# Six-axis industrial robot arm, 210 kg, 2.7 m

## Who needs it
- Car-body and heavy-parts plants that move panels, castings and spot-welding guns between stations.
- They want one floor-mounted arm for both jobs.

## Targets
- Payload: 210 kg at the tool face, anywhere in the reach
- Reach: 2.7 m, measured level from the waist axis to the wrist centre
- Speed: at least 80°/s on the three main axes, 120°/s on wrist roll and bend, 180°/s at the tool flange
- Travel: at least ±150° at the waist, ±180° roll, ±110° bend, ±300° at the flange
- Repeatability: 0.1 mm
- Mass: at most 1,250 kg, craned in as one piece
- With the arm working to the front, nothing swings wider than 1.15 m behind the waist axis

## Safety and environment
- ISO 10218-1 applies. Every axis holds when power fails.
- If control is lost at full speed and load, the three main axes must come to rest without lasting damage to the structure.
- Indoor, three shifts, weld spatter and splashes: IP54

## Must fit
- Tools to ISO 9409-1-160-6-M10
- The customer's 400 V servo cabinet, with all leads arriving at the back of the base
- Compressed air to the wrist and 24 V signals to the elbow. The cell builder dresses the welding supply outside.

## Service
- Any motor can be changed in the cell, without taking the arm down.
- Zero positions can be found again in the cell with hand tools, and survive a power-off.

## Business
- 400 a year, middle-priced
- We are a machine builder with our own machining and assembly. This volume won't pay for permanent metal moulds, and we have no gear-tooth grinder.

# The design

**What 210 kg at 2.7 m does to the joints**

The load weighs 2,060 N. I put the shoulder axis 295 mm ahead of the waist axis, make the lower arm 1,000 mm long, and run the forearm 1,405 mm to the wrist centre on a line 225 mm above the elbow. Elbow to wrist centre is then 1,423 mm. With the lower arm leaning 80° forward, the level reach is 295 + 985 + 1,423 = 2,703 mm. The tool face lies another 265 mm out.

At full stretch the load alone puts 2,060 × 1.688 = 3.5 kN m on the elbow; with the forearm and wrist I estimate 5.0. The shoulder sees 5.5 kN m from the load and about 10.6 in all. The waist lifts nothing, but its bearings carry the overturning moment: 2,060 × 2.97 = 6.1 kN m from the load, and an estimated 12.1 with the arm.

A 35 N m servo motor through a 201:1 cycloidal reducer gives 35 × 201 × 0.85 = 5,980 N m, which suits the elbow. The shoulder gets a 45 N m motor, but the same size of reducer is rated at 6,000 N m. It is 4,600 short.

**Helping the shoulder**

A counterweight on a 0.6 m lever would need 4,600 / (9.81 × 0.6) = 780 kg, which breaks the mass limit. A reducer of nearly twice the torque would outgrow the 352 mm shoulder drum, and its motor would hold the arm up with current all shift. I choose a spring balancer: two nested coils in a can, pulling a crank 230 mm from the shoulder axis. At 80° forward they pull 26.1 kN on a 227 mm lever, or 5.9 kN m. The worst pose leaves the drive an estimated 5,600 N m.

The can hangs on trunnions 520 mm behind the waist axis, about a third of the way along it. Its tie rods end 512 mm behind the trunnions, so the tail swings at 1.03 m. Hung there by its front end, the can would reach back 1.25 m and miss the 1.15 m limit. If the rod breaks, a cap on four M16 tie rods catches the spring plate. The rods yield at 400 kN and take up the springs' 4.4 kJ in 11 mm.

For the elbow I consider a parallel link from a second drive at the shoulder. It would take about 90 kg of motor and reducer off the elbow, 880 N m at the shoulder. It also brings more joints and a second lever beside the balancer. The balanced shoulder can carry the 880 N m, so the elbow drive sits on its own axis.

**Three drives through one forearm**

Three 12 kg motors in the wrist would add 36 × 9.81 × 1.42 = 500 N m at the elbow and make the wrist bulky. I put them behind the elbow. Each turns one of three concentric tubes, 80, 50 and 32 mm in diameter, through a spur pair. The outer tube drives the roll reducer. The middle one drives the bend reducer through a mitre pair. The inner one reaches the flange reducer through two mitre pairs and a spur pair in the small drum.

The inner tube is the slender one. At 1,154 mm long with its sleeves, it would whirl near 3,700 rpm and runs at 2,100, so it needs no steady bearing. The splines float in grease between O-rings and absorb small misalignments.

Roll and bend are rated at 1,200 N m and the flange at 700. The load at the tool face asks 2,060 × 0.265 = 546 N m of bend, which leaves room for grippers that reach further.

**Waist and cables**

The waist reducer is hollow, so fourteen leads rise through a tube in its middle, 65 mm wide at the bushings in its mouths. They twist 175° over at least 0.6 m, under 300° a metre, and robot cable rated for 360 takes that. The reducer's 340 mm flange is flush with the neck of the base. A larger frame would widen the neck and the turret's ring. I drew 340, which by my own estimate is too small, as the check below shows.

**Making 400 a year**

Base, turret, lower arm, elbow housing, wrist body and tilt housing are ductile iron, sand-cast and machined. Patterns are affordable at this volume. They ask for draft, cored rooms and 3 mm of stock on machined faces. The lower arm is a box of about 182 × 204 mm with 14 mm walls. Even 18 kN m, the shoulder's peak plus the balancer, bends it at only about 35 MPa. A buffer stop, 132 kN × 207 mm plus the balancer's 5.9 kN m, makes 33 kN m and about 65 MPa. Tripled at a window's rim that is 195, and ductile iron yields at 250 or more, so there is strength in hand for its windows.

The forearm is cast aluminium A356, because an iron tube of the same wall would add over 20 kg. At its 166 mm root, the elbow's peak of 12,250 N m gives at most 59 MPa. A buffer stop, 132 kN × 197 mm = 26 kN m, gives up to 125. That needs the T6 temper, with about 165 at yield, which the model doesn't name yet. Fatigue at the root is still to be worked out.

Spur gears are 16MnCr5, hobbed and case-hardened. We can't grind teeth, so I thin each by 0.1 mm to leave room for distortion. The mitre gears are bought as ground pairs. The short shafts are turned from 42CrMo4; the long ones are drawn S355 tube with splined sleeves welded in. Brackets are laser-cut sheet. Motors, reducers, bearings and seals are bought.

**When control is lost**

The shoulder and elbow each have a steel block on the lower arm with a honeycomb buffer on both sides, met 2.5° past the travel. A buffer crushes at 132 kN over 29 mm, 3.8 kJ. The loaded shoulder brings an estimated 2.9 kJ, and its weight 0.7 more. At the waist, a soft steel post under the turret meets a tongue on the base and bends. Buffers and post are renewed afterwards.

**Building and servicing it**

The base is bolted to the assembly floor first, then come the waist reducer, turret, shoulder drive, lower arm and balancer. The elbow is built on a bench with its gears and four motors. The drive tubes go onto their splines in full view, the forearm passes over them, and the wrist follows.

Every motor comes off from outside. The wrist pinions, 84 mm at most, pass 88 mm holes in the motor plate. The brakes sit in the motors, so a link must be propped before its motor is removed. For the shoulder and elbow motors the forearm is set level, with the prop under its collar, 1.1 m ahead of the elbow. Even with the load left on, the prop bears 5.0 / 1.1 = 4.5 kN. At full stretch it wouldn't be enough for the shoulder: the balancer's 5.9 kN m beats the empty arm's 10.6 − 5.5 = 5.1 and can lift it. So the lower arm stands upright for that job. The balancer then pulls 11.4 kN on a 20 mm lever, 0.2 kN m, against the 5.0 − 3.5 = 1.5 of forearm and wrist, and the arm rests on its prop. If the motor is dead, its brake is let off in short steps to bring the arm there, with a hoist on the forearm. If a jammed brake keeps the arm at full stretch, 100 kg on the tool face add 981 × 2.67 = 2.6 kN m and hold it down. Five axes are zeroed with a two-pin gauge in reamed 6 mm holes; roll has two engraved lines, read by eye. A lithium cell in the base keeps the encoders' turn counts.

**Check against the brief**

- **Reach:** met, 2,703 mm.
- **Payload:** missed at long reach, by my estimate for the waist; the rest is to be tested. The elbow holds 5.0 of 5.9 kN m and the shoulder 5.6 of 6.0. The shoulder's 400 N m in hand allows a load centre only 0.19 m beyond the tool face. Both reducers give 6,000 N m at 7.5 rpm but 4,900 at 15, so the duty must average half speed. The waist is the weakest point: 12.1 kN m standing, an estimated 19.7 at the shoulder's peak, and 3,100 N m of torque. I expect stock hollow units of this size to be rated nearer 9 kN m and 2,000 N m. The arm exceeds that standing still, and a bearing that gives way brings down arm and load. The waist needs a larger hollow unit, confirmed by its supplier for 19.7 kN m, 3,100 N m and the blow of a buffer stop, at the price of a wider neck and ring. The model that follows doesn't have this unit, and can't be released without it.
- **Speed:** met at 90, 89 and 89°/s on the main axes, then 140, 145 and 220, each within 3,000 rpm at its motor when that axis moves alone.
- **Travel:** met by the joints at ±175° waist, ±200° roll, ±125° bend and ±360° flange. Whether the air hose's loop follows the full roll and bend is to be tested. Roll is still short for work that winds round repeatedly.
- **Repeatability:** to be tested.
- **Mass:** to be weighed. My estimate of 1,100 kg leaves 150 for what the larger waist unit, neck and ring add. Three lifting eyes are rated at 1,200 kg each on upright slings; the folded pose that balances on them has yet to be calculated.
- **Rear swing:** met, 1.03 m.
- **IP54:** to be tested. Shafts have lip seals, and the base's connector plate and battery hatch have gaskets. Against weld spatter the outside cables and hose need a sleeve, which isn't in the model yet.
- **Three shifts:** not shown. The life of reducers, bearings and springs must be calculated from the buyer's cycles before release.
- **Holding without power:** all six motors have brakes; to be tested under load. The rest of ISO 10218-1 is to be assessed together with the cabinet.
- **Loss of control:** missed at the shoulder if its drive keeps pushing; the rest is to be tested. The shoulder buffer has only 0.2 kJ in hand, and that with the drive off. A drive still pushing at its peak adds 12,250 × 29 / 207 = 1.7 kJ, which is too much. The buffer must grow, or the cabinet must provably cut the torque first.
- **Tool flange, cabinet and services:** met, but for the cabinet. The flange has the standard's 160 mm circle, six M10 threads and 100 mm bore. Leads enter at the rear, air reaches the wrist, and 24 V signals have a connector at the elbow. We must ask the customer whether the cabinet's drives give 57 A peak and read these encoders.
- **Motor change and zeroing:** met, with the roll axis's coarser marks as a limit. The shoulder and elbow motors are changed with the forearm level on a prop, the shoulder's with the lower arm upright, and the wrist needs a prop too.
- **Price:** not costed.

One more weak spot is the small mitre pairs. At the flange's peak they carry 36.1 N m / 20.8 mm = 1,740 N on 12 mm wide teeth, an estimated 430 MPa at the root and up to 1,450 on the flanks. They need an endurance run first.

design.py (build123d, millimetres) builds the pieces and their assembly, and ends with product, the parts list, where each made piece names the folder of its shop programs. Its other words: bodies: what moves as one, the first standing still; joins: how the copies of a body hold; joints: a tree, each at 0 in the pose drawn; loops: pins that close a linkage; couples: gears, screws, belts and cables; springs: their two ends; cables: drawn only; order: each copy with the way it comes from, and how far; show: about six seconds of the product at work; stands: false if it is held, hung or bolted down; mounted: what a wall, door or bench holds; yearly: how many are made in a year; spec: the ratings, loads, sizes and flows of such a product; drives: what moves each axis; tools: tool points with their payload. Part 1 of 5:

FILE: design.py
"""Six-axis industrial robot arm: 210 kg payload, 2.7 m reach, three wrist motors behind the elbow."""

import functools
import math
from collections import namedtuple

from build123d import *


# ---------------------------------------------------------------- axes and pose
SHOULDER_X, SHOULDER_Z = 295, 585  # axis 2 from the middle of the foot
ARM_LENGTH = 1000  # axis 2 to axis 3
ELBOW_OFFSET = 225  # axis 3 to axis 4
FOREARM_LENGTH = 1405  # along axis 4 to the wrist centre
FLANGE_DISTANCE = 265  # wrist centre to the tool face
LEAN, DIP, ROLL, BEND = 31, 55, -100, 90  # lower arm from upright, forearm below level, axis 4 from the large drum on the right, axis 5

# ---------------------------------------------------------------- shop allowances
STOCK = 3  # on cast faces that are machined
DRAFT = 1.5  # degrees
PRINT = 35  # cores run this far past a casting
SLIP = 0.02  # off a shaft under a keyed hub, and on the bore for the ring of a bearing that slides in
FLOAT = 0.5  # end room of such a bearing, and of a drive shaft
TIGHT = 0.012  # k5 and N6 seats: one ring of each bearing is pressed, where a sleeve reaches it
PILOT_PLAY = 0.1  # off the pilots of a reducer
LOOSE = 0.2  # off a spigot in a drawn tube
LEAD = 0.8  # lead-in of seats
EDGE_BREAK = 0.4  # milled off the cut edges that a hand meets
DRILL_POINT, JIG_POINT = 140, 118

# ISO 4762 and ISO 273, by thread: pitch, head, key, clearance hole, counterbore
Metric = namedtuple("Metric", "pitch head key clear counterbore")
M = {3: Metric(0.5, 5.5, 2.5, 3.4, 6.5), 4: Metric(0.7, 7, 3, 4.5, 8), 5: Metric(0.8, 8.5, 4, 5.5, 10), 6: Metric(1, 10, 5, 6.6, 11), 8: Metric(1.25, 13, 6, 9, 15),
     10: Metric(1.5, 16, 8, 11, 18), 12: Metric(1.75, 18, 10, 13.5, 20), 16: Metric(2, 24, 14, 17.5, 26), 20: Metric(2.5, 30, 17, 22, 33)}
# DIN 6885: width, height, length, depth in the shaft, depth in the hub
Key = namedtuple("Key", "w h length shaft hub")
KEY_5, KEY_8, KEY_10 = Key(5, 5, 25, 3, 2.3), Key(8, 7, 20, 4, 3.3), Key(10, 8, 50, 5, 3.3)
Groove = namedtuple("Groove", "name d t groove")  # the round that it is cut in, its width and its floor
# involute splines, centred on their flanks: the shaft's tip diameter, the neck in which the hob runs out and its length, the hub's bore, the flanks' play
# Those that float are hardened on both sides and packed with MoS2 grease between two O-rings, one in the neck and one on a nose ahead of the teeth
Splines = namedtuple("Splines", "module teeth tip neck run_out bore play length nose neck_ring nose_ring", defaults=(None,) * 4)
ROLL_SPLINES = Splines(2, 33, 69.2, 60.8, 17, 64, 0.08, 32, Groove("O-ring groove", 60.5, 2, 58.3), (60, 6), (58, 1.5))
BEND_SPLINES = Splines(1.25, 30, 39.5, 34.2, 12, 36.2, 0.05, 22, Groove("O-ring groove", 33.5, 2, 31.3), (34, 4), (31, 1.5))
TWIST_SPLINES = Splines(0.6, 23, 14.9, 12.2, 7, 13.2, 0.03, 24, Groove("O-ring groove", 11.5, 2, 9.3), (12, 2), (9, 1.5))
MITRE_SPLINES = Splines(*TWIST_SPLINES[:7])
SPLINE_ANGLE, NECK_EDGE, SPLINE_NOSE, SPLINE_LAP, CHIP_ROOM = 25, 0.5, 8, 2, 3  # a sleeve laps over its shaft's shoulder; its broach ends in the chip room
NECK_SQUEEZE = 0.15  # of the cord of the neck's O-ring
WASHERS = {8: (8.4, 16, 1.6), 12: (13, 24, 2.5)}  # ISO 7089, under the heads that load aluminium
GAUGE_PIN = (6, 7)  # mastering: a reamed hole in each of two links, which a two-pin gauge brings into line
PORT_D, PORT_PITCH, PORT_PLUG = 10, 1, (8, 5, 4)  # grease ports, DIN 906 M10 x 1: the plug's length, its key and the depth of its socket
GLAND_D, GLAND_PITCH = 12, 1.5
# DIN 471 and DIN 472: shaft or bore, thickness, groove, width of the ring, its lugs, their holes, width and gap
Circlip = namedtuple("Circlip", "d t groove width lug hole wide gap")
CLIP_15, CLIP_40, CLIP_35 = Circlip(15, 1, 14.3, 2.2, 3.6, 1.7, 3.4, 3.3), Circlip(40, 1.75, 37.5, 4.4, 6, 2.5, 5, 5.6), Circlip(35, 1.5, 37, 3.4, 5.4, 2.5, None, 6.8)
Bearing = namedtuple("Bearing", "name d od w grams")
BEARINGS = {"Waist bearing": Bearing("ball bearing 61820", 100, 125, 13, 310),
            "Roll gear bearing": Bearing("sealed ball bearing 61815-2RS", 75, 95, 10, 150), "Roll front bearing": Bearing("sealed ball bearing 61814-2RS", 70, 90, 10, 140),
            "Bend gear bearing": Bearing("sealed ball bearing 61909-2RS", 45, 68, 12, 140), "Bend front bearing": Bearing("sealed ball bearing 61808-2RS", 40, 52, 7, 34),
            "Inner shaft bearing": Bearing("sealed ball bearing 61902-2RS", 15, 28, 7, 16), "Neck bearing": Bearing("sealed double-row angular ball bearing 3210-2RS", 50, 90, 30.2, 680),
            "Support bearing": Bearing("ball bearing 61811", 55, 72, 9, 83), "Cartridge bearing": Bearing("ball bearing 6202", 15, 35, 11, 45),
            "Trunnion bearing": Bearing("sealed double-row spherical roller bearing BS2-2205-2RS", 25, 52, 23, 260),
            "Crank bearing": Bearing("sealed double-row full-complement roller bearing NNF 5008-2LS", 40, 68, 38, 540)}
(WAIST_BEARING, ROLL_BEARING, ROLL_FRONT_BEARING, BEND_BEARING, BEND_FRONT_BEARING, INNER_BEARING, NECK_BEARING, SUPPORT_BEARING, CARTRIDGE_BEARING,
 TRUNNION_BEARING, CRANK_BEARING) = BEARINGS.values()
Seal = namedtuple("Seal", "d od w grams")  # DIN 3760: one wherever a shaft leaves a grease room
SEALS = {"Cable tube seal": Seal(80, 100, 10, 30), "Roll gear seal": Seal(70, 90, 10, 27), "Bend gear seal": Seal(40, 55, 7, 9), "Inner shaft seal": Seal(15, 28, 7, 4),
         "Collar seal": Seal(75, 100, 10, 36), "Neck seal": Seal(60, 80, 8, 19), "Small drum seal": Seal(55, 72, 8, 16)}
WAIST_SEAL, ROLL_SEAL, BEND_SEAL, INNER_SEAL, COLLAR_SEAL, NECK_SEAL, DRUM_SEAL = SEALS.values()
SEAL_GRIP = 0.08  # on the outside of a seal

# A stepped round along z is [z0, (diameter, z1), (diameter, z2), ...]; a third number is that step's own chamfer, or, if negative, its radius.
Turned = namedtuple("Turned", "outside inside grooves edge splined", defaults=(None, (), 0.5, ()))  # splined: the splines, and +1 or -1 for the end that has them
# The teeth of gears stay as hobbed and are thinned for what hardening warps them, where a gear grinder would finish them
Spur = namedtuple("Spur", "module teeth z0 z1 pressure backlash", defaults=(20, 0.1))
# Machined features, in the plane of the side that they are cut from
Approach = namedtuple("Approach", "name plane cuts")
Facing = namedtuple("Facing", "name d z cored at", defaults=(0, (0, 0)))  # a round face that stands free
Flat = namedtuple("Flat", "name corners z top tool", defaults=(20,))  # a face inside an outline; the tool leaves its radius in the corners
Seat = namedtuple("Seat", "name d floor top cored at lead fit", defaults=(0, (0, 0), 0, False))
Spigot = namedtuple("Spigot", "name d floor top outside")  # a round boss, cut from outside
Undercut = namedtuple("Undercut", "name d z way_in outside at", defaults=(False, (0, 0)))  # the back of a flange
Holes = namedtuple("Holes", "name points top d depth kind counterbore fine", defaults=("drill", None, None))  # kind: drill, through, ream, jig ream, tap, tap through; fine: a pitch
SEAT_TOOL, SLOT_TOOL = 20, 16
UNDERCUT_WIDTH = 8


def bolt_circle(count, diameter, first=0.0, skip=(), at=(0, 0)):
    return [(at[0] + x, at[1] + y) for k in range(count) if k not in skip for x, y in [polar(diameter / 2, first + 360 * k / count)]]


def spline_steps(splines, shoulder):
    """The last two steps of a shaft that ends in floating splines: the teeth with their neck, and the nose."""
    return (splines.tip, shoulder + splines.length, 0.7 * splines.module), (splines.nose.d, shoulder + splines.length + SPLINE_NOSE)


def sleeve_blank(splines, outside, bore):
    """A sleeve over floating splines: its mouth, which shuts in the neck's O-ring, the bore that is broached, and a lip round the nose, which also ends its float."""
    cord, lip = splines.neck_ring[1], SPLINE_LAP + splines.length + FLOAT
    inside = [0, (splines.neck + 2 * (1 - NECK_SQUEEZE) * cord, SPLINE_LAP + cord + FLOAT, cord / 4), (splines.bore, lip, splines.module / 2), (splines.nose.d + LOOSE, lip + SPLINE_NOSE), (bore, outside[-1][1])]
    return Turned(outside, inside, [(Groove("Chip room", splines.bore, CHIP_ROOM, splines.tip + 0.7), lip - CHIP_ROOM)])


def grease_ports(points, top, depth):
    return Holes("Grease ports", points, top, PORT_D, depth, "tap through", fine=PORT_PITCH)


def rectangle(x0, y0, x1, y1):
    return [(x0, y0), (x1, y0), (x1, y1), (x0, y1)]


def looking(way, origin=(0, 0, 0)):
    """The plane of a side: its z points along way, its x along X (along Y for the X sides)."""
    z = {"X": Vector(1, 0, 0), "Y": Vector(0, 1, 0), "Z": Vector(0, 0, 1)}[way[1]] * (1 if way[0] == "+" else -1)
    return Plane(origin, (0, 1, 0) if way[1] == "X" else (1, 0, 0), z)


def radial(axis, angle, z):
    """The plane of a side that looks out from the z of the plane axis, z along it."""
    return Plane(axis.from_local_coords((0, 0, z)), axis.z_dir, axis.from_local_coords(polar(1, angle)) - axis.origin)


def mastering(axis, angle, z, radius):
    return Approach("rim", radial(axis, angle, z), [Holes("Mastering hole", [(0, 0)], radius, *GAUGE_PIN, "jig ream")])


def rim_port(axis, angle, z, radius, depth, lean=0):
    """On a cone it leans about its mouth."""
    place = radial(axis, angle, z).location * Pos(0, 0, radius) * Rot(0, -lean, 0) * Pos(0, 0, -radius)
    return Approach("rim", Plane(place), [grease_ports([(0, 0)], radius, depth)])


# ---------------------------------------------------------------- servo motors: flange face at z = 0, shaft along +z
Motor = namedtuple("Motor", "kind name flange plate pilot pcd screw shaft reach key body cap length bearing seal power grams")
SERVO = "AC servo motor {} kW, 400 V, {} N m, 3000 rpm max, {} flange, 24 V brake, PTC thermal protector, multi-turn absolute encoder"
MAIN_MOTOR = Motor("Main motor", SERVO.format(5.5, 35, 180), 180, 20, 114.3, 200, 12, 35, 79, KEY_10, 320, 100, 380, 62, 120, "Main power plug", 31000)
SHOULDER_MOTOR = MAIN_MOTOR._replace(kind="Shoulder motor", name=SERVO.format(7, 45, 180), grams=38000)
WRIST_MOTOR = Motor("Wrist motor", SERVO.format(2.5, 12, 130), 130, 12, 110, 145, 8, 22, 55, KEY_8, 195, 90, 238, 44, 114, "Wrist power plug", 12000)
MOTOR_SHOULDER = 5  # the shaft's shoulder, ahead of the flange
MOTOR_SPIGOT = 4
TIE_SCREW, MOTOR_SEAM = (5, 0.84), 0.78  # the four screws that hold the rear shield, with their circle as a share of the flange; its seam, as a share of the body
Plug = namedtuple("Plug", "name thread nut high tail grams")
PLUGS = {"Main power plug": Plug("angled power plug M40, 4 + 4 pins, 630 V, 70 A, keyed", 40, 46, 62, 60, 300), "Wrist power plug": Plug("angled power plug M23, 4 + 4 pins, 630 V, 30 A, keyed", 23, 28, 42, 45, 100),
         "Encoder plug": Plug("angled signal plug M17, 12 pins, 60 V, keyed", 17, 22, 34, 36, 50)}
SOCKET_HEIGHT, SOCKET_THREAD = 8, 10
O_RING_CORD, O_RING_GROOVE = 3, (2.3, 4)  # depth, width

# ---------------------------------------------------------------- cycloidal reducers, axis along z
Reducer = namedtuple("Reducer", "name ratio case carrier drive bore grams")
# The flange of reducer 1 is flush with the base's neck, which so sets its size. Its main bearings carry the robot's overturning moment:
# 12.1 kN m at full stretch with 210 kg, and 19.7 at the shoulder's peak. That is much for this size: the unit's maker has to confirm both, and its torque
WAIST_REDUCER = Reducer("hollow cycloidal reducer 340, 101 to 1, 3100 N m, with main bearings and seals", 101, [-60, (270, -20), (284, 0), (340, 25), (284, 36)],
                        [-56, (226, -44), (246, 2), (230, 10), (266, 37), (272, 42)], [-56, (104, -40), (116, 20), (104, 44), (140 - 2 * SLIP, 63)], [-56, (84, 63)], (14500, 29500, 4400))
ARM_REDUCER = Reducer("cycloidal reducer 325, 201 to 1, 4900 N m at 15 rpm, 6000 N m at 7.5 rpm, with main bearings and seals", 201, [-70, (270, -20), (284, 0), (325, 25), (280, 51)],
                      [-66, (226, -52), (246, 16), (230, 26), (252, 52), (260, 60)], [-93, (56, -12), (64, 0), (40, 45)], [-93, (35, -15)], (16500, 41000, 1600))
ROLL_REDUCER = Reducer("hollow cycloidal reducer 244, 61 to 1, 1200 N m, with main bearings and seals", 61, [-25, (200, 0), (244, 20), (212, 58)],
                       [-22, (160, -12), (178, 24), (166, 32), (186, 59), (190, 65)],
                       [-100, (ROLL_SPLINES.nose.d, -92), (ROLL_SPLINES.tip, -60, 1.4), (70, -56), (COLLAR_SEAL.d, -10, 2), (84, 30), (72, 60)], [-100, (54, 60)], (6800, 11500, 2200))
BEND_REDUCER = Reducer("cycloidal reducer 221, 81 to 1, 1225 N m, with main bearings and seals", 81, [66, (176, 92), (180, 112), (221, 130), (180, 140)],
                       [57, (150, 76), (162, 126), (150, 142)], [28, (40 - SLIP, 56), (50, 70), (58, 110), (40, 136)], None, (4800, 9900, 1500))
TWIST_REDUCER = Reducer("cycloidal reducer 180, 57 to 1, 700 N m, with main bearings and seals", 57, [172, (128, 187), (140, 195), (180, 210), (144, 232)],
                        [174, (106, 182), (116, 224), (110, 233), (130, 238)], [134, (MITRE_SPLINES.tip, 153), (22, 180), (30, 205), (20, 220)], None, (3400, 4700, 280))
WAIST_CASE_HOLES = bolt_circle(16, 312, 11.25)
WAIST_MOTOR_ANGLE = 228
WAIST_OUT_HOLES = bolt_circle(28, 246, WAIST_MOTOR_ANGLE + 180 / 28, skip=(26, 27, 0, 1, 5, 6, 7))  # 21 screws; the pinion covers four places, and the drum's rear lug three
CENTRE_GEAR_HOLES = bolt_circle(6, 122)
ARM_CASE_HOLES, ARM_OUT_HOLES = bolt_circle(16, 304, 11.25), bolt_circle(12, 212, 15)
ROLL_CASE_HOLES, ROLL_OUT_HOLES = bolt_circle(16, 228, 11.25), bolt_circle(12, 164)
BEND_CASE_HOLES, BEND_OUT_HOLES = bolt_circle(12, 202, 15), bolt_circle(12, 124, 15, skip=(5, 6))
TWIST_CASE_HOLES, TWIST_OUT_HOLES = bolt_circle(12, 162, 15, skip=(5, 6)), bolt_circle(12, 80, 15)
BEND_BOLT_SEAT = 131
RECESS = 3  # a link centres this deep on a reducer's carrier
MOTOR_TO_CASE, CASE_TO_CARRIER = 98, ARM_REDUCER.carrier[-1][1]  # axes 2 and 3
ARM_PILOT, ARM_PILOT_DEPTH, ARM_ROOM, ARM_ROOM_DEPTH = 284, 23, 278, 74
MOTOR_HOLES, MOTOR_BOSS, MOTOR_THREAD = bolt_circle(4, MAIN_MOTOR.pcd, 45), (22, 5), 18  # bosses in the grease room keep the threads blind

# ---------------------------------------------------------------- base
BASE_HEIGHT = 180
FOOT_LENGTH, FOOT_WIDTH, FOOT_HEIGHT, FOOT_CORNER = 500, 436, 30, 60
ANCHOR_SEAT = 36
ANCHORS = [(sx * x, sy * y) for sx in (1, -1) for sy in (1, -1) for x, y in ((212, 172), (150, 186))]  # eight M20
BASE_NECK = [(0, 10), (203, 10), (201, 34), (186, 48), (176, 70), (172, 110), (170, BASE_HEIGHT + STOCK), (0, BASE_HEIGHT + STOCK)]
BASE_FLOOR = (84, 100)  # under and above the floor that shuts the grease room
BOX_REAR, BOX_SIDE, BOX_TOP = -255, 140, 128  # connector box
STOP_RADIUS, STOP_LUG, STOP_TONGUE, TONGUE_ROOT = 295, 262, (309, 9), (252, 286)  # the tongue's tip and half width, and where its root tapers
LUG_LAND, LUG_LAND_HOLE = (222, 244, -25, 134), (235, 146)  # sunk in the lug's right flank: from x, to x, its y and its lower end
WAIST_MARK = (-37, 146, 238)  # angle of the mastering holes, and their heights in the base and in the turret
BASE_DRAIN = (173, 110)  # y and z, on the left side
CONNECTOR_PLATE, CONNECTOR_Z, PLATE_T = (276, 126), 65, 4
GASKET_T, GASKET_FITTED = 1, 0.8
CONNECTOR_OPENING = (240, 96)
CONNECTOR_SCREWS = [(x, y) for x in (-129, 0, 129) for y in (-56, 56)]
# A bulkhead shuts the terminals' room. Its entry frame seals and grips every lead; what runs down the cable tube leaves by a groove under the foot
BULKHEAD, PASSAGE, ENTRY_Z = (-144, -130), (164, 66), 50
ENTRY_FRAME, ENTRY_WINDOW, ENTRY_SCREWS, ENTRY_ROW = (147, 58, 17), (116, 38), (130, 32), 9
FOOT_DRAIN, DRAIN_DEPTH = rectangle(50, 125, 74, 229), 6
# each lead's diameter, and its place in the entry frame: y, and the upper or lower row. A motor's leads go by its axis, 0 for power and 1 for the encoder
LEADS = {(5, 0): (11, 49, 1), (1, 0): (15, 33, 1), (2, 0): (15, 15, 1), "user": (10, -1, 1), (1, 1): (7, -17, 1), (2, 1): (7, -28, 1), (3, 1): (7, -39, 1), (4, 1): (7, -50, 1),
         (3, 0): (15, 47, -1), (4, 0): (11, 30, -1), (6, 0): (11, 15, -1), "air": (8, -17, -1), (5, 1): (7, -39, -1), (6, 1): (7, -50, -1)}
HATCH_PLATE, HATCH_OPENING, HATCH_AT = (104, 72), (76, 50), (-184, 86)  # battery hatch, on the right side
POCKET_FLOOR, POCKET_WALL = 106, 10  # the battery has a shut pocket of its own
HATCH_SCREWS = [(x, y) for x in (-45, 45) for y in (-24, 24)]
BOARD, BOARD_T, BOARD_HOLES, STANDOFF = (70, 44), 1.6, [(x, y) for x in (-31, 31) for y in (-18, 18)], 10
BOARD_STUD = (3, 8)  # clinched in the hatch, which so has no open hole
BOARD_PLUG, HOLDER_HOLES = (0, 12), [(-8.575, -5), (8.375, -5)]
GLAND_AT = (HATCH_AT[0] + BOARD_PLUG[0], HATCH_AT[1] - BOARD_PLUG[1])
POWER_SOCKETS, SIGNAL_SOCKET_AT, AIR_AT, EARTH_AT = [(-63, 29), (-63, -29)], (63, 29), (44, -27), (88, -27)
BASE_SOCKETS, AIR_THREAD, TERMINAL_T, LOCK_WASHER = [*POWER_SOCKETS, SIGNAL_SOCKET_AT], (16, 1, 12), 1.5, (8.4, 15, 0.8)  # the washer is drawn pressed flat and without its teeth
CABLE_TUBE = Turned([90, (84 - SLIP, 100), (124, 108), (80, 328, 1.5)], [90, (70, 328, 1.5)])
TUBE_HOLES = bolt_circle(4, 106, 45)
TUBE_BUSHING = Turned([-14, (70.1, 0), (79, 5, 1)], [-14, (65, 5, 0)])  # in each mouth of the tube

# ---------------------------------------------------------------- stops of axes 2 and 3: a block in a slot of the lower arm, with a buffer on each end
SHOULDER_RANGE, ELBOW_RANGE, OVERRUN = (-60, 80), (-95, 80), 2.5  # the buffers meet their lugs this far past the ranges
STOP_BLOCK, STOP_SLOT, STOP_CHEEK = (92, 50, 100), (92.1, 12), 18  # along the way it moves, across that and high; the slot's width and depth; the iron at each side
STOP_FOOT, STOP_WEB, STOP_ROOT = 19, 32, 11  # the block is a T
STOP_SCREWS, STOP_SCREW_SEAT = [(-30, 0), (30, 0)], 11
# A buffer crushes at 132 kN for 29 mm, 3.8 kJ, and is renewed after a crash. Loaded and at full speed, axis 2 brings 2.9 kJ and axis 3 1.0, and their weight
# 0.7 more on that way. The block's web then bears 570 MPa, and its rear screw 95 kN of the 172 at which it yields
BUFFER, BUFFER_SCREWS, BUFFER_PLATE = (70, 50, 48), [(-12, 0), (12, 0)], 4
BUFFER_FACE = STOP_WEB / 2 + BUFFER[2]

# ---------------------------------------------------------------- turret
TURRET_SEAT = BASE_HEIGHT + WAIST_REDUCER.carrier[-1][1]
TURRET_UNDER, TURRET_PARTING, DECK = 256, 309, 315
TURRET_PLAN = [(392, -82), (205, 105), (110, 240), (8, 404), (-100, 404), (-412, 222), (-412, -200), (-305, -250), (325, -250), (392, -180)]
TURRET_LEFT = 397  # a flat on the deck's edge, to lie on while the motor side is machined
TURRET_RING, TURRET_BOLT_SEAT = 324, 262
STOP_SEAT, STOP_BOSS = (50, 336), (90, 345)  # socket and its floor; boss and its top
# The post hangs on a cross dowel. It is 2 clear of the base's tongue at 175 degrees each way; beyond that it trails, until it lies against its socket at 177.7.
# There it is the part that gives, and is renewed after a crash: it bends at 55 to 70 kN, and in about 40 degrees takes up the 3.7 kJ of the loaded arm at full reach and speed
POST_PIVOT, POST_SWING, POST_DOWEL = 324, 4.2, (8, 80)
STOP_POST = Turned([BOX_TOP + 5, (28, 190, 2), (40, POST_PIVOT - 6), (STOP_SEAT[0] - 0.7, POST_PIVOT + 6, 2), (40, STOP_SEAT[1] - 3, 1)])
# the pedestal flares into the drum: z, its right side, and x of the two ends of its slanted front corner
PEDESTAL_ROWS, PEDESTAL_BACK = [(311, -246, 322, 388), (380, -246, 324, 387), (430, -247, 352, 403), (480, -248, 403, 435), (540, -245, 428, 450)], 128
PEDESTAL_ROOM = [(152, -286), (240, -286), (240, -226), (314, -226), (366, -170), (366, -104), (152, -104)]
PEDESTAL_ATTIC, DECK_WALL = [(152, 380), (226, 380), (226, 410), (186, 440), (152, 482)], 24  # under the drum
# The deck is cored out behind the ring only; toward the pedestal, where the shoulder's load passes, it is solid
DECK_ROOM = [(30, -226), (30, 52), (111, 192), (-6, 376), (-94, 376), (-390, 208), (-390, -184), (-300, -226)]
SIDE_PAD, SIDE_PAD_TOP = [(130, -308), (262, -308), (262, -264), (292, -238), (292, -200), (130, -200)], 458  # its front blends into the pedestal
DRUM_FACE, DRUM_RADIUS, SHOULDER_MOTOR_Y = -82, 176, -255
DRUM = [(0, -262), (138, -262), (146, -256), (160, -236), (171, -212), (DRUM_RADIUS - 1, -188), (DRUM_RADIUS, DRUM_FACE + STOCK), (0, DRUM_FACE + STOCK)]
SHOULDER_CASE_Y, SHOULDER_PORTS = SHOULDER_MOTOR_Y + MOTOR_TO_CASE, bolt_circle(2, 226, 72)
SHOULDER_VENT, VENT_PLUG = (-60, -224, 166, 33, 25), 165  # square to the drum's shoulder: angle, y, radius, depth and lean
# a lug's corners: out along the middle of the stop block where that meets it, and across; its front, its back and the foot of its gusset
SHOULDER_LUG, LUG_RADIUS, LUG_Y = [(140, BUFFER_FACE), (233, BUFFER_FACE), (190, 120), (100, 134)], 242, (-86, -156, -196)
LUG_HOLE, LUG_SPOT = (8, 205, 110, -174), 14  # in the front lug's gusset: diameter, radius, angle from upright and y; its drill starts on a spot face
LUG_HOLE_AT = polar(LUG_HOLE[1], 90 - LUG_HOLE[2])
SHOULDER_MARK = (-15, -104, -56)  # angle of the mastering holes, and their y in the drum and in the arm
TAIL_RIB = [(22, 305), (42, 672), (130, 725), (262, 750), (262, 305)]
RIB_HOLE, RIB_HOLE_AT = 60, (78, 420)  # for the cables of motors 1 and 2
CLIP_PAD, CLIP_PAD_X, CLIP_PAD_Y = (24, 56), 96, -148  # on the pedestal's back, for their clip
OVAL_HOLE, OVAL_AT = (68, 50), (352, -208, 372)
WAIST_MOTOR_Z, WAIST_PILOT_DEPTH, WAIST_PINION_ROOM = 335, 14, 118
WAIST_PINION_TEETH, CENTRE_TEETH = Spur(2.5, 40, 64, 92), Spur(2.5, 80, 240, 269)
WAIST_CENTRES = CENTRE_TEETH.module * (WAIST_PINION_TEETH.teeth + CENTRE_TEETH.teeth) / 2
WAIST_MOTOR_AT = polar(WAIST_CENTRES, WAIST_MOTOR_ANGLE)
WAIST_BEARING_Z = 274
CENTRE_GEAR = Turned([240, (205, 269, 0), (108, WAIST_BEARING_Z), (WAIST_BEARING.d + TIGHT, WAIST_BEARING_Z + WAIST_BEARING.w)], [240, (140, 243), (84, WAIST_BEARING_Z + WAIST_BEARING.w)])
WAIST_PINION = Turned([MOTOR_SHOULDER, (60, 64), (105, 92, 0)], [MOTOR_SHOULDER, (35, 81), (50, 92)])
MAIN_WASHER = Turned([0, (48, 5)], [0, (13, 5)])
DRUM_RECESS = 331  # cored round the reducer
DRUM_LAND = rectangle(-30, -205, 30, -88)  # a flat on top of the drum, to stand on while the underside is machined
DECK_HOLES = [(-240, 230), (-370, 80), (-60, 230), (-232, -62), (-215, 40), (150, 100), (90, 160), (-20, -205)]  # they hold the turret on the machine, and drain its deck
EAR_HOLES = [(x + step, z) for step in (-40, 0, 40) for x, z in ((-376, 372), (-447, 445))]  # for holding and for cable ties
DECK_CLIP_AT, DECK_PLUG_AT = (50, 225), (25, 85)
# Three M20 eyes of 1200 kg lift the whole robot, on upright slings from a spreader
EYE_BOLTS, EYE_THREAD, EYE_BOSS = [(160, -285, SIDE_PAD_TOP), (-278, -217, DECK), (-42, 364, DECK)], (20, 30), 52

# ---------------------------------------------------------------- spring balancer: trunnions at the origin, rod along +z
# The trunnions lie about a third of the way back along the can: it weighs on its rod with 55 N m at most, and its end stays 230 above the floor
TRUNNION_X, TRUNNION_Z, BALANCER_Y = -520, 520, 18  # the rod pulls close beside the main bearings of reducer 2, and the can lies under the sweep of the wrist motors
CRANK, CRANK_LAG = 230, 1  # the crank pin lies behind axis 2, and this many degrees below it, when the lower arm is upright
EAR_INSIDE, EAR_WIDTH, EAR_RADIUS, EAR_FOOT = 151, 40, 50, (-400, -250)
EAR = [(-335, 260), (-200, 260), (TRUNNION_X + 25, TRUNNION_Z + EAR_RADIUS), (TRUNNION_X - EAR_RADIUS, TRUNNION_Z + EAR_RADIUS), (TRUNNION_X - EAR_RADIUS, TRUNNION_Z - 22)]
PIN_D, PIN_SEAT, PIN_FLANGE, PIN_SCREWS, PIN_PLAY = 40, 42, 68, bolt_circle(3, 55), 0.5
ROD_D, BUSH, WIPER = 40, (40, 44, 40), Seal(40, 50, 7, 14)
CAN_D, CAN_BORE, CAN_SEAT, CAN_FRONT, CAN_LENGTH = 240, 230, (232, 14), 222, 705  # honed cylinder tube; the head and the collar are welded on
COLLAR_FLAT, TRUNNION_SEAT = 145, 123
TRUNNION_COLLAR = Turned([-52, (256, -40), (296, 40, 3), (256, 52)], [-52, (CAN_D + 2 * LOOSE, 52)])
# Hot-coiled, preset and shot-peened, the outer one right-handed and the inner one left-handed. Each is centred at both ends on a step, and is under
# 5.1 mean diameters long, so neither buckles. Together: 62 N/mm, 11.4 kN at the dead point and 26.1 kN at 80 degrees, with a mean shear stress of 620 MPa
Spring = namedtuple("Spring", "wire outer coils free seat")  # seat: how much longer it is fitted, at each end, than the inner one
SPRING_STEP, INNER_SEAT = 20, 190
OUTER_SPRING, INNER_SPRING = Spring(24, 224, 11.5, 875, SPRING_STEP), Spring(18, 166, 13, 745, 0)
OUTER_PILOT, INNER_PILOT = (spring.outer - 2 * spring.wire - 2 for spring in (OUTER_SPRING, INNER_SPRING))
HEAD_BOSS, HEAD_FRONT, HEAD_PORT_Z = 70, 285, 270  # the port feeds a grease room between the bush and the wiper
BALANCER_HEAD = Turned([INNER_SEAT - SPRING_STEP, (INNER_PILOT, INNER_SEAT, 3), (OUTER_PILOT, INNER_SEAT + SPRING_STEP, 1), (CAN_SEAT[0] - LOOSE, CAN_FRONT), (CAN_D, 236, 2), (HEAD_BOSS, HEAD_FRONT, 1)],
                       [INNER_SEAT - SPRING_STEP, (42, CAN_FRONT), (BUSH[1], HEAD_FRONT - WIPER.w), (WIPER.od, HEAD_FRONT)])
BALANCER_CAN = Turned([0, (CAN_D, CAN_LENGTH)], [0, CAN_SEAT, (CAN_BORE, CAN_LENGTH - CAN_SEAT[1]), (CAN_SEAT[0], CAN_LENGTH)])
# If the rod or its eye should break, the spring plate strikes the cap right over four tie rods, which yield at 400 kN and take up the springs' 4.4 kJ in 11 mm
CAP_T, CAP_SPIGOT = 6, 8
BALANCER_CAP = Turned([-CAP_T, (CAN_D, 0, 2), (CAN_SEAT[0] - LOOSE, CAP_SPIGOT)])
TIE_ROD, TIE_HOLES, TIE_DEPTH, TIE_NUT = (16, 710), bolt_circle(4, 84, 45), 28, (24, 14.8)
GUIDE_RING = Turned([0, (CAN_BORE - 0.4, 16, 1)], [0, (214, 16)])  # greased; with the head's bush it carries the can on the rod
ROD_SEAT, ROD_SCREW_SEAT = 42, 21  # in the spring plate
SPRING_PLATE = Turned([0, (GUIDE_RING.inside[1][0] + 0.1, GUIDE_RING.inside[1][1], 1), (CAN_BORE - 4, ROD_SEAT - SPRING_STEP), (OUTER_PILOT, ROD_SEAT, 1), (INNER_PILOT, ROD_SEAT + SPRING_STEP, 3)],
                      [0, (M[20].counterbore, ROD_SCREW_SEAT), (21, ROD_SEAT), (ROD_D + 0.1, ROD_SEAT + SPRING_STEP)])
# The rod's own thread is drawn into the eye, up to its shoulder, with 400 N m, and the plate's screw with 500: each clamps with
# 100 kN or more, four times the springs' pull, which so changes the stress in the threads by no more than 10 MPa each way
ROD_LENGTH, ROD_THREAD, ROD_RELIEF, ROD_FLATS = 912, (24, 2, 38), (21, 3), (36, 872, 896)  # the relief's floor and radius; the flats' width and ends
BALANCER_ROD = Turned([0, (ROD_D, ROD_LENGTH, 1), (ROD_THREAD[0], ROD_LENGTH + ROD_THREAD[2], 1.5)])
EYE_REACH, EYE_RADIUS, EYE_NECK, EYE_THICK = 100, 46, 56, 48
CRANK_SCREW_SEAT = 43
BALANCER_PIN = Turned([1 - PIN_SEAT, (PIN_D - SLIP, CRANK_BEARING.w, 1), (50, 56, 1)], [1 - PIN_SEAT, (13.5, CRANK_SCREW_SEAT, 0), (20, 56)])  # its head clamps the bearing's inner ring
PIN_FACE = EAR_INSIDE + EAR_WIDTH
EAR_PIN = Turned([TRUNNION_SEAT + 1, (TRUNNION_BEARING.d - SLIP, TRUNNION_SEAT + TRUNNION_BEARING.w + PIN_PLAY, 1), (31, EAR_INSIDE - 1), (PIN_D - SLIP, PIN_FACE, 1), (PIN_FLANGE, PIN_FACE + 8, 1)])

# ---------------------------------------------------------------- lower arm: axis 2 at the origin, axis 3 on +z
ARM_WALL, ARM_CORNER = 14, 30
# z, half depth, right side, left side
ARM_ROWS = [(30, 158, -60, 100), (110, 140, -52, 182), (205, 116, 2, 276), (310, 101, 62, 312), (430, 93, 118, 324), (600, 91, 128, 332), (790, 93, 137, 335), (865, 104, 166, 322), (975, 124, 170, 262)]
SHOULDER_SEAT, ELBOW_MOTOR_Y = SHOULDER_CASE_Y + CASE_TO_CARRIER, 5
ELBOW_CASE_Y = ELBOW_MOTOR_Y + MOTOR_TO_CASE
ELBOW_SEAT = ELBOW_CASE_Y + CASE_TO_CARRIER
HUB_PLATE, HUB_BORE, HUB_HOLE, HUB_BOSS = 35, 266, 160, 276
SHOULDER_HUB, ELBOW_HUB = (177, 105, 0.62), (152, 262, -0.36)  # radius, height of the slanted rim on the axis, its slope
WINDOW, WINDOW_Z = (74, 262), 612
SMALL_WINDOW, SMALL_WINDOW_Z = (42, 52), 288
FRONT_SLOT, FRONT_SLOT_AT = (74, 34), (62, 88)
ACCESSORY_HOLES, ACCESSORY_Y = [(x, z) for x in (-26, 26) for z in (768, 802)], 134
LEFT_PAD, LEFT_PAD_Y, LEFT_PAD_Z = (120, 120), 338, 740  # the arm lies on it while its hubs are machined
STOP_PAD_Y, STOP_BLOCK_Z, STOP_PAD_END = -56, 207, 256  # the floor of the shoulder's slot, its middle, and the end of its pad
STOP_PAD_HOLES = [(-17, 244), (17, 244)]
# Two ribs run round the hub from the stop pad: the section of each, as radius and y, and its outline
FRONT_RIB, FRONT_RIB_HOLE = ([(165, -68), (201, -68), (199, -35), (165, 20)], [(20, 90), (50, 230), (230, 230), (230, 165), (85, 60)]), (188, 45)
REAR_RIB = ([(165, -50), (230, -46), (230, -16), (165, -12)], [(-150, 55), (-194, 55), (-171, 141), (-109, 190), (-40, 206), (-40, 100)])
ELBOW_STOP_Y, ELBOW_STOP_RADIUS, ELBOW_STOP_ANGLE, ELBOW_EAR_BACK = 148, 197, 30, 210  # the elbow's block stands on an ear, this far round from the arm toward its back
CRANK_AT, CRANK_FACE = polar(CRANK, 180 - CRANK_LAG), BALANCER_Y - CRANK_BEARING.w / 2
CRANK_BACK = CRANK_FACE - PIN_SEAT - 27
CRANK_WEB, CRANK_WEB_Y, CRANK_BOSS = [(-140, -74), (-272, -26), (-272, 34), (-140, 76)], (-52, -9), 54
ARM_CLIP_AT, ARM_CLIP_Y, ARM_CLIP_WALL = (10, -SMALL_WINDOW_Z), 282, 28  # inside the left wall, across from the small window

# ---------------------------------------------------------------- elbow housing and forearm: origin on axis 4 above axis 3, x toward the wrist
ELBOW_DRUM = [(0, 2), (128, 2), (150, 25), (164, 48), (165, ELBOW_CASE_Y + STOCK), (0, ELBOW_CASE_Y + STOCK)]
ELBOW_PORTS = bolt_circle(4, 218, skip=(1,), at=(0, -ELBOW_OFFSET))
ELBOW_LUG, ELBOW_LUG_Y = [(130, BUFFER_FACE), (222, BUFFER_FACE), (216, 73), (120, 142), (70, 138)], (68, 50)  # as the shoulder's; where the rear and the front one begin
ELBOW_MARK = (180, 76, 186)  # angle of the mastering holes, and their y in the drum and in the arm
WRIST_MOTOR_X, GEARBOX_X, GEAR_FLOOR, GEARBOX_FRONT, NOSE_X = 48, 70, 136, 156, 180
GEARBOX_HALF, GEARBOX_CORNER, NOSE_D, NOSE_PILOT, NOSE_SPIGOT = 122, 50, 226, 130, 20
# The deeper a gear lies, the larger it is and the smaller its pinion: each motor's pinion passes the gears of the other axes by 1 mm or more
REAR_MODULE, REAR_TEETH, REAR_WIDTH = 2, {4: (32, 62), 5: (37, 57), 6: (40, 52)}, 18
MOTOR_ANGLES = {4: 225, 5: 135, 6: 45}  # about axis 4, from the left side toward the top
GEAR_X = {4: 115, 5: 94, 6: 73}
MOTOR_AT = {axis: polar(REAR_MODULE * sum(REAR_TEETH[axis]) / 2, angle) for axis, angle in MOTOR_ANGLES.items()}
GEARBOX_PORTS = [polar(128, angle + side) for angle in MOTOR_ANGLES.values() for side in (-7, 7)]  # to fill and to vent each pinion's pocket
GEAR_TEETH = {axis: Spur(REAR_MODULE, REAR_TEETH[axis][1], x, x + REAR_WIDTH) for axis, x in GEAR_X.items()}
PINION_TEETH = {axis: Spur(REAR_MODULE, REAR_TEETH[axis][0], x - WRIST_MOTOR_X, x - WRIST_MOTOR_X + REAR_WIDTH) for axis, x in GEAR_X.items()}
GEAR_RIM, PINION_RIM = ({axis: (spur.module * (spur.teeth + 2), spur.z1, 0) for axis, spur in wheels.items()} for wheels in (GEAR_TEETH, PINION_TEETH))
GEAR_ROOM, PINION_ROOMS, NOSE_ROOM = 135, {4: 86, 5: 86, 6: 91}, 84  # cored
MOTOR_RECESS, PINION_HOLE = 6, 88  # the plate's pilots are shallow, so the housing's face runs all round its holes, 7 wide or more
PINION_END = WRIST_MOTOR.reach + 2
ROLL_PINION = Turned([MOTOR_SHOULDER, (44, 67), PINION_RIM[4]], [MOTOR_SHOULDER, (22, PINION_END), (32, 85)])
BEND_PINION = Turned([MOTOR_SHOULDER, (44, 46), PINION_RIM[5]], [MOTOR_SHOULDER, (22, PINION_END), (32, 64)])
TWIST_PINION = Turned([MOTOR_SHOULDER, (44, 25), PINION_RIM[6], (44, PINION_END)], [MOTOR_SHOULDER, (22, PINION_END)])
WRIST_WASHER = Turned([0, (30, 4)], [0, (8.5, 4)])
# The roll gear runs in the housing, and the bend gear in the roll gear, each on two bearings about 40 apart; the twist gear lies between its two.
# At peak torque the nearer bearing takes 1.5 and 1.2 kN from its own gear's teeth
ROLL_BEARING_X, ROLL_FRONT_X, BEND_FRONT_X, SEAL_GAP = 138, 178, 155, 2  # a seal stands this far from the bearing before it, and from the sleeve after it
ROLL_SEAL_X, BEND_SEAL_X, INNER_SEAL_X = (x + bearing.w + SEAL_GAP for x, bearing in ((ROLL_FRONT_X, ROLL_FRONT_BEARING), (BEND_FRONT_X, BEND_FRONT_BEARING), (GEAR_X[5], INNER_BEARING)))
ROLL_SHOULDER, BEND_SHOULDER, TWIST_SHOULDER = (x + seal.w + SEAL_GAP + SPLINE_LAP for x, seal in ((ROLL_SEAL_X, ROLL_SEAL), (BEND_SEAL_X, BEND_SEAL), (INNER_SEAL_X, INNER_SEAL)))
ROLL_GEAR = Turned([GEAR_X[4], GEAR_RIM[4], (80, ROLL_BEARING_X), (ROLL_BEARING.d + TIGHT, ROLL_FRONT_X), (ROLL_FRONT_BEARING.d + TIGHT, ROLL_SHOULDER), *spline_steps(ROLL_SPLINES, ROLL_SHOULDER)],
                   [GEAR_X[4], (BEND_BEARING.od + SLIP, GEAR_X[4] + BEND_BEARING.w), (BEND_FRONT_BEARING.od + SLIP, BEND_SEAL_X), (BEND_SEAL.od, ROLL_SHOULDER + ROLL_SPLINES.length + SPLINE_NOSE)], splined=[(ROLL_SPLINES, 1)])
BEND_GEAR = Turned([GEAR_X[5], GEAR_RIM[5], (51, GEAR_X[4]), (BEND_BEARING.d + TIGHT, BEND_FRONT_X), (BEND_FRONT_BEARING.d + TIGHT, BEND_SHOULDER), *spline_steps(BEND_SPLINES, BEND_SHOULDER)],
                   [GEAR_X[5], (INNER_BEARING.od + SLIP, INNER_SEAL_X + INNER_SEAL.w), (26, BEND_SHOULDER + BEND_SPLINES.length + SPLINE_NOSE)], splined=[(BEND_SPLINES, 1)])
TWIST_GEAR = Turned([63, (15 + TIGHT, 70), (19, GEAR_X[6]), GEAR_RIM[6], (19, GEAR_X[5]), (15 + TIGHT, TWIST_SHOULDER), *spline_steps(TWIST_SPLINES, TWIST_SHOULDER)], splined=[(TWIST_SPLINES, 1)])
MOTOR_PLATE = [(-133, -133), (0, -133), (0, -94), (22, -73), (47, -58), (66, -38), (133, -26), (133, 133), (-133, 133)]
GEARBOX_FACE = [(-150, -150), (1.5, -150), (1.5, -95), (24, -74.5), (49, -59.5), (70, -41), (150, -28), (150, 150), (-150, 150)]
PLATE_SCREWS, PLATE_DOWELS, PLATE_SCREW_SEAT = [(0, 84), (0, 106), (-106, 0), (1, -77), (104, -4)], [(-80, 0), (80, -6)], 9
PLATE_CORNER = 10
DOWEL_SLOT, DOWEL_DEPTH = (11, 8 + SLIP), 10  # the first dowel places the plate; the second lies in a slot and only keeps it from turning
FOREARM_PCD, FOREARM_FLANGE = 198, 20
FOREARM_HOLES, FOREARM_DOWEL = bolt_circle(16, FOREARM_PCD, 11.25), (FOREARM_PCD / 2, 0)
COLLAR_X, COLLAR_D = 1140, 248
COLLAR_WALL, COLLAR_PORTS, COLLAR_PORT_X = (1086, 1100), (90, 270), 1108  # a wall with a seal shuts the grease room of reducer 4; ports above and below
FOREARM_WALL, FOREARM_TAPER = 12, [(83, 225), (70, 1040)]  # radius and x of the cone's two ends
HOSE_PADS = [(294, 90), (690, 83)]  # x and height
ZERO_PAD_Y, ZERO_PLATE, ZERO_T, ZERO_AT, ZERO_SCREWS = -125, (58, 22), 1.5, 1129, [(-23, 0), (-3, 0)]
ZERO_TICK = ((8, 0), (28, 0))  # axis 4 is mastered by this tick and that of the wrist's pointer
POINTER_BEND, POINTER_FOOT, POINTER_LEG, POINTER_TICK, POINTER_SCREWS = 2, 31.5, 62, (41, 61), [(-7, -27), (7, -27)]
# Each drive shaft is a thin drawn tube with a splined sleeve welded in at each end, and floats between the ends of two shafts' teeth.
# The twist shaft, the most slender, would whirl at 3700 rpm and runs at 2100
Shaft = namedtuple("Shaft", "splines sleeve x0 x1")
TUBE_WALL, STUB_SHOULDERS = 2.5, (107, 141)  # those of the two stub shafts, from the wrist centre
ROLL_SHAFT = Shaft(ROLL_SPLINES, sleeve_blank(ROLL_SPLINES, [0, (80, 62), (75 - LOOSE, 72, 1)], 70), ROLL_SHOULDER - SPLINE_LAP, COLLAR_X + ROLL_REDUCER.drive[2][1] + SPLINE_LAP)
BEND_SHAFT = Shaft(BEND_SPLINES, sleeve_blank(BEND_SPLINES, [0, (50, 50), (45 - LOOSE, 60, 1)], 40), BEND_SHOULDER - SPLINE_LAP, FOREARM_LENGTH - STUB_SHOULDERS[0] + SPLINE_LAP)
TWIST_SHAFT = Shaft(TWIST_SPLINES, sleeve_blank(TWIST_SPLINES, [0, (24, 96), (32, 104), (27 - LOOSE, 114, 1)], 10), TWIST_SHOULDER - SPLINE_LAP, FOREARM_LENGTH - STUB_SHOULDERS[1] + SPLINE_LAP)
SIDE_PAD_Y = -118

# ---------------------------------------------------------------- wrist: origin at the wrist centre, x toward the tool, y toward the large drum
WRIST_SEAT = COLLAR_X + ROLL_REDUCER.carrier[-1][1] - FOREARM_LENGTH
WRIST_FLANGE_D, WRIST_FLANGE = 202, 18
NECK_RADIUS, BARREL_RADIUS, BARREL_END = 54, 67, -58
NECK_ROWS = [(-176, 54, 50), (-120, 54.5, 50), (-70, 56, 43), (-45, 59.5, 34), (-25, 63, 26), (-4, 66, 20)]  # x, half height, corner
NECK_BEARING_X = -56
NECK_BEARING_END = NECK_BEARING.w - NECK_BEARING_X
MITRE_ROOM = (84, 78, -26)  # bored with the bearing's seat for the large mitre gear: diameter, as cored, and its end
SUPPORT_SEAT = BARREL_END + DRUM_SEAL.w + SUPPORT_BEARING.w
BARREL_PORTS, BARREL_PORT_Y, CASE_PORT_Y, BRIDGE_PORT = (0, 90), -10, -85, (140, 63, 57.5)  # each grease room has two ports; the bridge's x, mouth and plug
BEND_MARK, TWIST_MARK = (180, 54, 100), (90, 189, 250)  # angle of the mastering holes and their places in the two links; those of axis 5 are in line at 90 degrees
BEND_SEAT, BEND_FLANGE_RADIUS = BEND_REDUCER.carrier[0], 99
RING_Y, RING_RADIUS = (63, 112), 113
CASE_Y, CASE_FLOOR, CASE_RADIUS, CASE_ROOM = (-110, -61), -72, 76, 65  # the small drum, which holds the transfer gears
TRANSFER_TEETH = Spur(2, 60, 88, 102)
TRANSFER_X = TRANSFER_TEETH.module * TRANSFER_TEETH.teeth
CASE_PAD = ((-79, -63), 33, 3)  # on the small drum's rim: its two sides, how far round it reaches, and its height
TWIST_SEAT, TWIST_FLANGE_RADIUS = 195, 91
# x, half height, right side, left side, corner
BRIDGE_ROWS = [(82, 11, -68, 96, 7), (102, 40, -68, 104, 24), (135, 58, -68, 100, 40), (165, 70, -70, 88, 58), (190, 78, -76, 80, 72)]
MITRE_BACKLASH = 0.05  # off each tooth; the shims that set it behind each gear are left out
Mitre = namedtuple("Mitre", "name module teeth face bore front web hub back key grams")  # front, web and back: its three faces, from the apex
LARGE_MITRE = Mitre("ground mitre gear, module 3, 26 teeth, bore 40, hardened", 3, 26, 14, 40, 34, 44.5, 56, 56, KEY_8, 370)
# The 36 N m of axis 6's peak put 1740 N on these teeth: 430 MPa at the root, with both gears overhung, and 1200 to 1450 on the flanks
SMALL_MITRE = Mitre("ground mitre gear, module 2.5, 20 teeth, splined bore 15 x 0.6 x 23, hardened", 2.5, 20, 12, MITRE_SPLINES.bore, 17, 28.2, 22, 33, None, 125)
# the shafts below lie along z, measured outward from the apex of their mitre gear
TAIL_BEARING_Z, NECK_SEAL_END = 122, 98  # the twist stub has two bearings at its gear and a third at its tail
STUB_END = STUB_SHOULDERS[0] + BEND_SPLINES.length + SPLINE_NOSE

BEND_STUB = Turned([29, (40 - SLIP, 56), (50 + TIGHT, NECK_BEARING_END), (NECK_SEAL.d, NECK_SEAL_END), (40.3, STUB_SHOULDERS[0]), *spline_steps(BEND_SPLINES, STUB_SHOULDERS[0])],
                   [29, (28 + SLIP, 47), (25, TAIL_BEARING_Z - FLOAT), (28 + SLIP, STUB_END)], [(CLIP_40, 32.25)], splined=[(BEND_SPLINES, 1)])
TWIST_STUB = Turned([14, (MITRE_SPLINES.tip, 33), (15 + TIGHT, 47), (19, TAIL_BEARING_Z), (15 + TIGHT, STUB_SHOULDERS[1]), *spline_steps(TWIST_SPLINES, STUB_SHOULDERS[1])], None, [(CLIP_15, 16)],
                    splined=[(MITRE_SPLINES, -1), (TWIST_SPLINES, 1)])
CARTRIDGE_D, CARTRIDGE_FLANGE, MITRE_CAVE = SUPPORT_BEARING.d, 80, 62  # its mitre gear passes through its bore, into a cored cave
CARTRIDGE = Turned([29, (48, 38, 1.5), (CARTRIDGE_D - SLIP, 72, 1.5), (CARTRIDGE_FLANGE, 79)], [29, (CARTRIDGE_BEARING.od + SLIP, 75), (30, 79)], [(CLIP_35, 31.3)])
CARTRIDGE_HOLES, CARTRIDGE_BEARINGS = bolt_circle(4, 67, 45), (33, 64)
TRANSFER_SHAFT = Turned([14, (MITRE_SPLINES.tip, 33), (15 + TIGHT, 44), (19, 64), (15 + TIGHT, 75), (15 - SLIP, 105)], None, [(CLIP_15, 16), (CLIP_15, 102)], splined=[(MITRE_SPLINES, -1)])
TRANSFER_GEAR = Turned([75, (24, 88), (124, 102, 0)], [75, (15, 102)])
# The spacer is pressed home on the neck bearing's outer ring by a band at its far end, where reducer 4's carrier backs it; an O-ring seals it in the bore
SPACER_RING, SPACER_RING_Z, SPACER_BAND, SPACER_GRIP, NECK_SEAL_Z = (86, 2.5), 100, 15, 0.06, NECK_SEAL_END - SEAL_GAP
SPACER_GROOVE = Groove("O-ring groove", NECK_BEARING.od - PILOT_PLAY, 3.2, SPACER_RING[0])
NECK_SPACER = Turned([NECK_BEARING_END, (SPACER_GROOVE.d, -WRIST_SEAT - SPACER_BAND), (NECK_BEARING.od + SLIP + SPACER_GRIP, -WRIST_SEAT)],
                     [NECK_BEARING_END, (NECK_SEAL.od, NECK_SEAL_Z), (NECK_SEAL.od - 3, 104), (NECK_SEAL.od, -WRIST_SEAT)], [(SPACER_GROOVE, SPACER_RING_Z - SPACER_GROOVE.t / 2)])
DRUM_TOP, DRUM_ROOM, DRUM_SCREW_SEAT = 157, 146, 145
DRUM_NOTCH = (24, 3, 240, 132)  # in the cover's rim: diameter, depth, angle and floor
DRUM_COVER_HOLES = BEND_CASE_HOLES[::3]  # four of reducer 5's screws also hold the cover; the other eight bear on the steel flange, and stay in when the cover comes off
BEND_FLANGE_HOLES = [p for p in BEND_CASE_HOLES if p not in DRUM_COVER_HOLES]
DRUM_COVER = Turned([113, (2 * RING_RADIUS, 140), (2 * RING_RADIUS, DRUM_TOP, -14)], [113, (221.4, 130), (180.1, 141), (156, DRUM_ROOM), (PORT_D - PORT_PITCH, DRUM_TOP, 0)])
SIDE_COVER_T, SIDE_COVER_EDGE = 9, 1.2
COVER_SCREWS = [(x + u, v) for x, first in ((0, 105), (TRANSFER_X, -75)) for k in range(4) for u, v in [polar(70.5, first + 50 * k)]] + [(TRANSFER_X / 2, y) for y in (-68, 68)]
COVER_CLIP_AT, COVER_PLUG_AT = (78, 57), (0, 0)  # the clip's thread ends on the gasket, outside the grease room
TOOL_PCD, TOOL_BORE, TOOL_SCREW_SEAT = 160, 100, 246  # ISO 9409-1-160-6-M10
TOOL_FLANGE = Turned([235, (200, FLANGE_DISTANCE, 1.5)], [235, (130, 238), (40, FLANGE_DISTANCE - 8), (TOOL_BORE, FLANGE_DISTANCE)])

# ---------------------------------------------------------------- brackets and clips
BRACKET_T, BRACKET_BEND = 3, 4
CLIP_REACH = {22: 17.5, 30: 21.5, 35: 24, 40: 26.5}  # P-clips: from the bundle's axis to the screw
CONDUIT_CLIP_AT, CONDUIT_ANGLE, HOSE_CLIP_AT = (22, 80), 38, (-12, 22)  # on the hose bracket's upright
HOSE_BRACKET_Y, HOSE_BRACKET_SCREWS = 16, [(-16, -22), (16, -22)]
HOSE_UPRIGHT = [(-32, 0), (32, 0), (46, 76), (28, 100), (-32, 44)]
HARNESS_BRACKET, HARNESS_CLIP_AT = looking("+Y", (110, -SIDE_PAD_Y, -58)), (-179, 130)  # carries the harness over the elbow
HARNESS_UPRIGHT = [(-32, 0), (32, 0), (32, 30), (-150, 142), (-214, 142), (-214, 118), (-32, 14)]
ELBOW_BRACKET = Plane((98, SIDE_PAD_Y, 20), (math.cos(math.radians(DIP)), 0, math.sin(math.radians(DIP))), (0, -1, 0))
ELBOW_BRACKET_SCREWS, ELBOW_SHELF, USER_SOCKET_AT = [(0, -18), (0, -42)], (56, 104), (0, 58)
Socket = namedtuple("Socket", "flange cutout holes contacts")  # rectangular connectors, sizes 16B and 6B; a field of contacts is its middle, its two pitches, its two counts and their diameter
POWER_SOCKET = Socket((113, 43), (86, 35), (103, 32), [(-7.3, 14.6, 14, 3, 2, 8), (22, 7, 14, 2, 2, 5)])
SIGNAL_SOCKET, USER_SOCKET = POWER_SOCKET._replace(contacts=[(0, 5.4, 4.6, 12, 6, 2.5)]), Socket((80, 43), (52, 35), (70, 32), [(0, 5.4, 12, 8, 2, 3)])
SOCKET_BOX_FLANGE, SOCKET_BOX_DEPTH, USER_ENTRY, CONDUIT_ENTRY = 6, 26, 20, -11  # it shuts in the user socket's terminals; x of its two glands


# ================================================================ features
def outline(steps, edge, inside=False):
    """Radius and z of a stepped round's corners, each outer edge chamfered; a third number is the radius of the arc that ends there."""
    points, z0, rows, out = [], steps[0], steps[1:], -1 if inside else 1
    for k, row in enumerate(rows):
        r, z1, c = row[0] / 2, row[1], row[2] if len(row) > 2 else edge
        for z, way, other in ((z0, 1, k - 1), (z1, -1, k + 1)):
            rise = out * (r - rows[other][0] / 2) if 0 <= other < len(rows) else math.inf
            size = min(abs(c), rise / 2) if rise > 0.3 else 0
            first, last = [(r - out * size, z), (r, z + way * size)][::way]
            points += [first, (*last, size) if c < 0 < size else last]
        z0 = z1
    return [p for p, before in zip(points, [None, *points]) if p != before]


def revolved(points, plane=Plane.XY):
    """A solid of (radius, z) corners about the plane's z."""
    with BuildPart() as solid:
        with BuildSketch(Plane(plane.origin, plane.x_dir, -plane.y_dir)):
            with BuildLine():
                for start, end in zip(points, [*points[1:], points[0]]):
                    RadiusArc(start[:2], end[:2], -end[2]) if len(end) > 2 else Line(start[:2], end)
            make_face()
        revolve(axis=Axis(plane.origin, plane.z_dir))
    return solid.part


def rod(d, z0, z1, plane=Plane.XY, at=(0, 0)):
    return Solid.make_cylinder(d / 2, abs(z1 - z0), Plane(plane.from_local_coords((*at, min(z0, z1))), plane.x_dir, plane.z_dir))


def stepped(steps, edge=0.0, gap=0.0):
    """A solid stepped round; with gap, the room that it turns in."""
    points = outline(steps, edge)
    if gap:
        rises = [math.copysign(gap, a[0] - b[0]) for a, b in zip(points[1:-1:2], points[2:-1:2])]
        points = [(r + gap, z + shift) for (r, z), shift in zip(points, [-gap, *(v for v in rises for _ in "ab"), gap])]
    return revolved([(0, points[0][1]), *points, (0, points[-1][1])])


def rounded_outline(corners, radius):
    with BuildSketch() as flat:
        with BuildLine():
            Polyline(*corners, close=True)
        make_face()
        if radius:
            fillet(flat.vertices(), radius)
    return flat.sketch.face()


def slab(corners, radius, z0, z1, plane=Plane.XY):
    return Solid.extrude(plane.offset(z0) * rounded_outline(corners, radius), plane.z_dir * (z1 - z0))


def inset(corners, by):
    """The corners of an outline drawn in all round."""
    points = [Vector(*c) for c in corners]
    turn = math.copysign(1, sum(a.cross(b).Z for a, b in zip(points, points[1:] + points[:1])))
    normals = [Vector(0, 0, turn).cross((b - a).normalized()) for a, b in zip(points, points[1:] + points[:1])]
    return [tuple(p + (m + n) * (by / (1 + m.dot(n))))[:2] for p, m, n in zip(points, normals[-1:] + normals, normals)]


def drafted(corners, radius, levels, widest, plane=Plane.XY, draft=DRAFT):
    """A prism through levels along the plane's z that narrows away from the level widest."""
    slope = math.tan(math.radians(draft))
    return Solid.make_loft([(plane.offset(z) * rounded_outline(inset(corners, abs(z - widest) * slope), radius)).outer_wire() for z in levels], ruled=True)
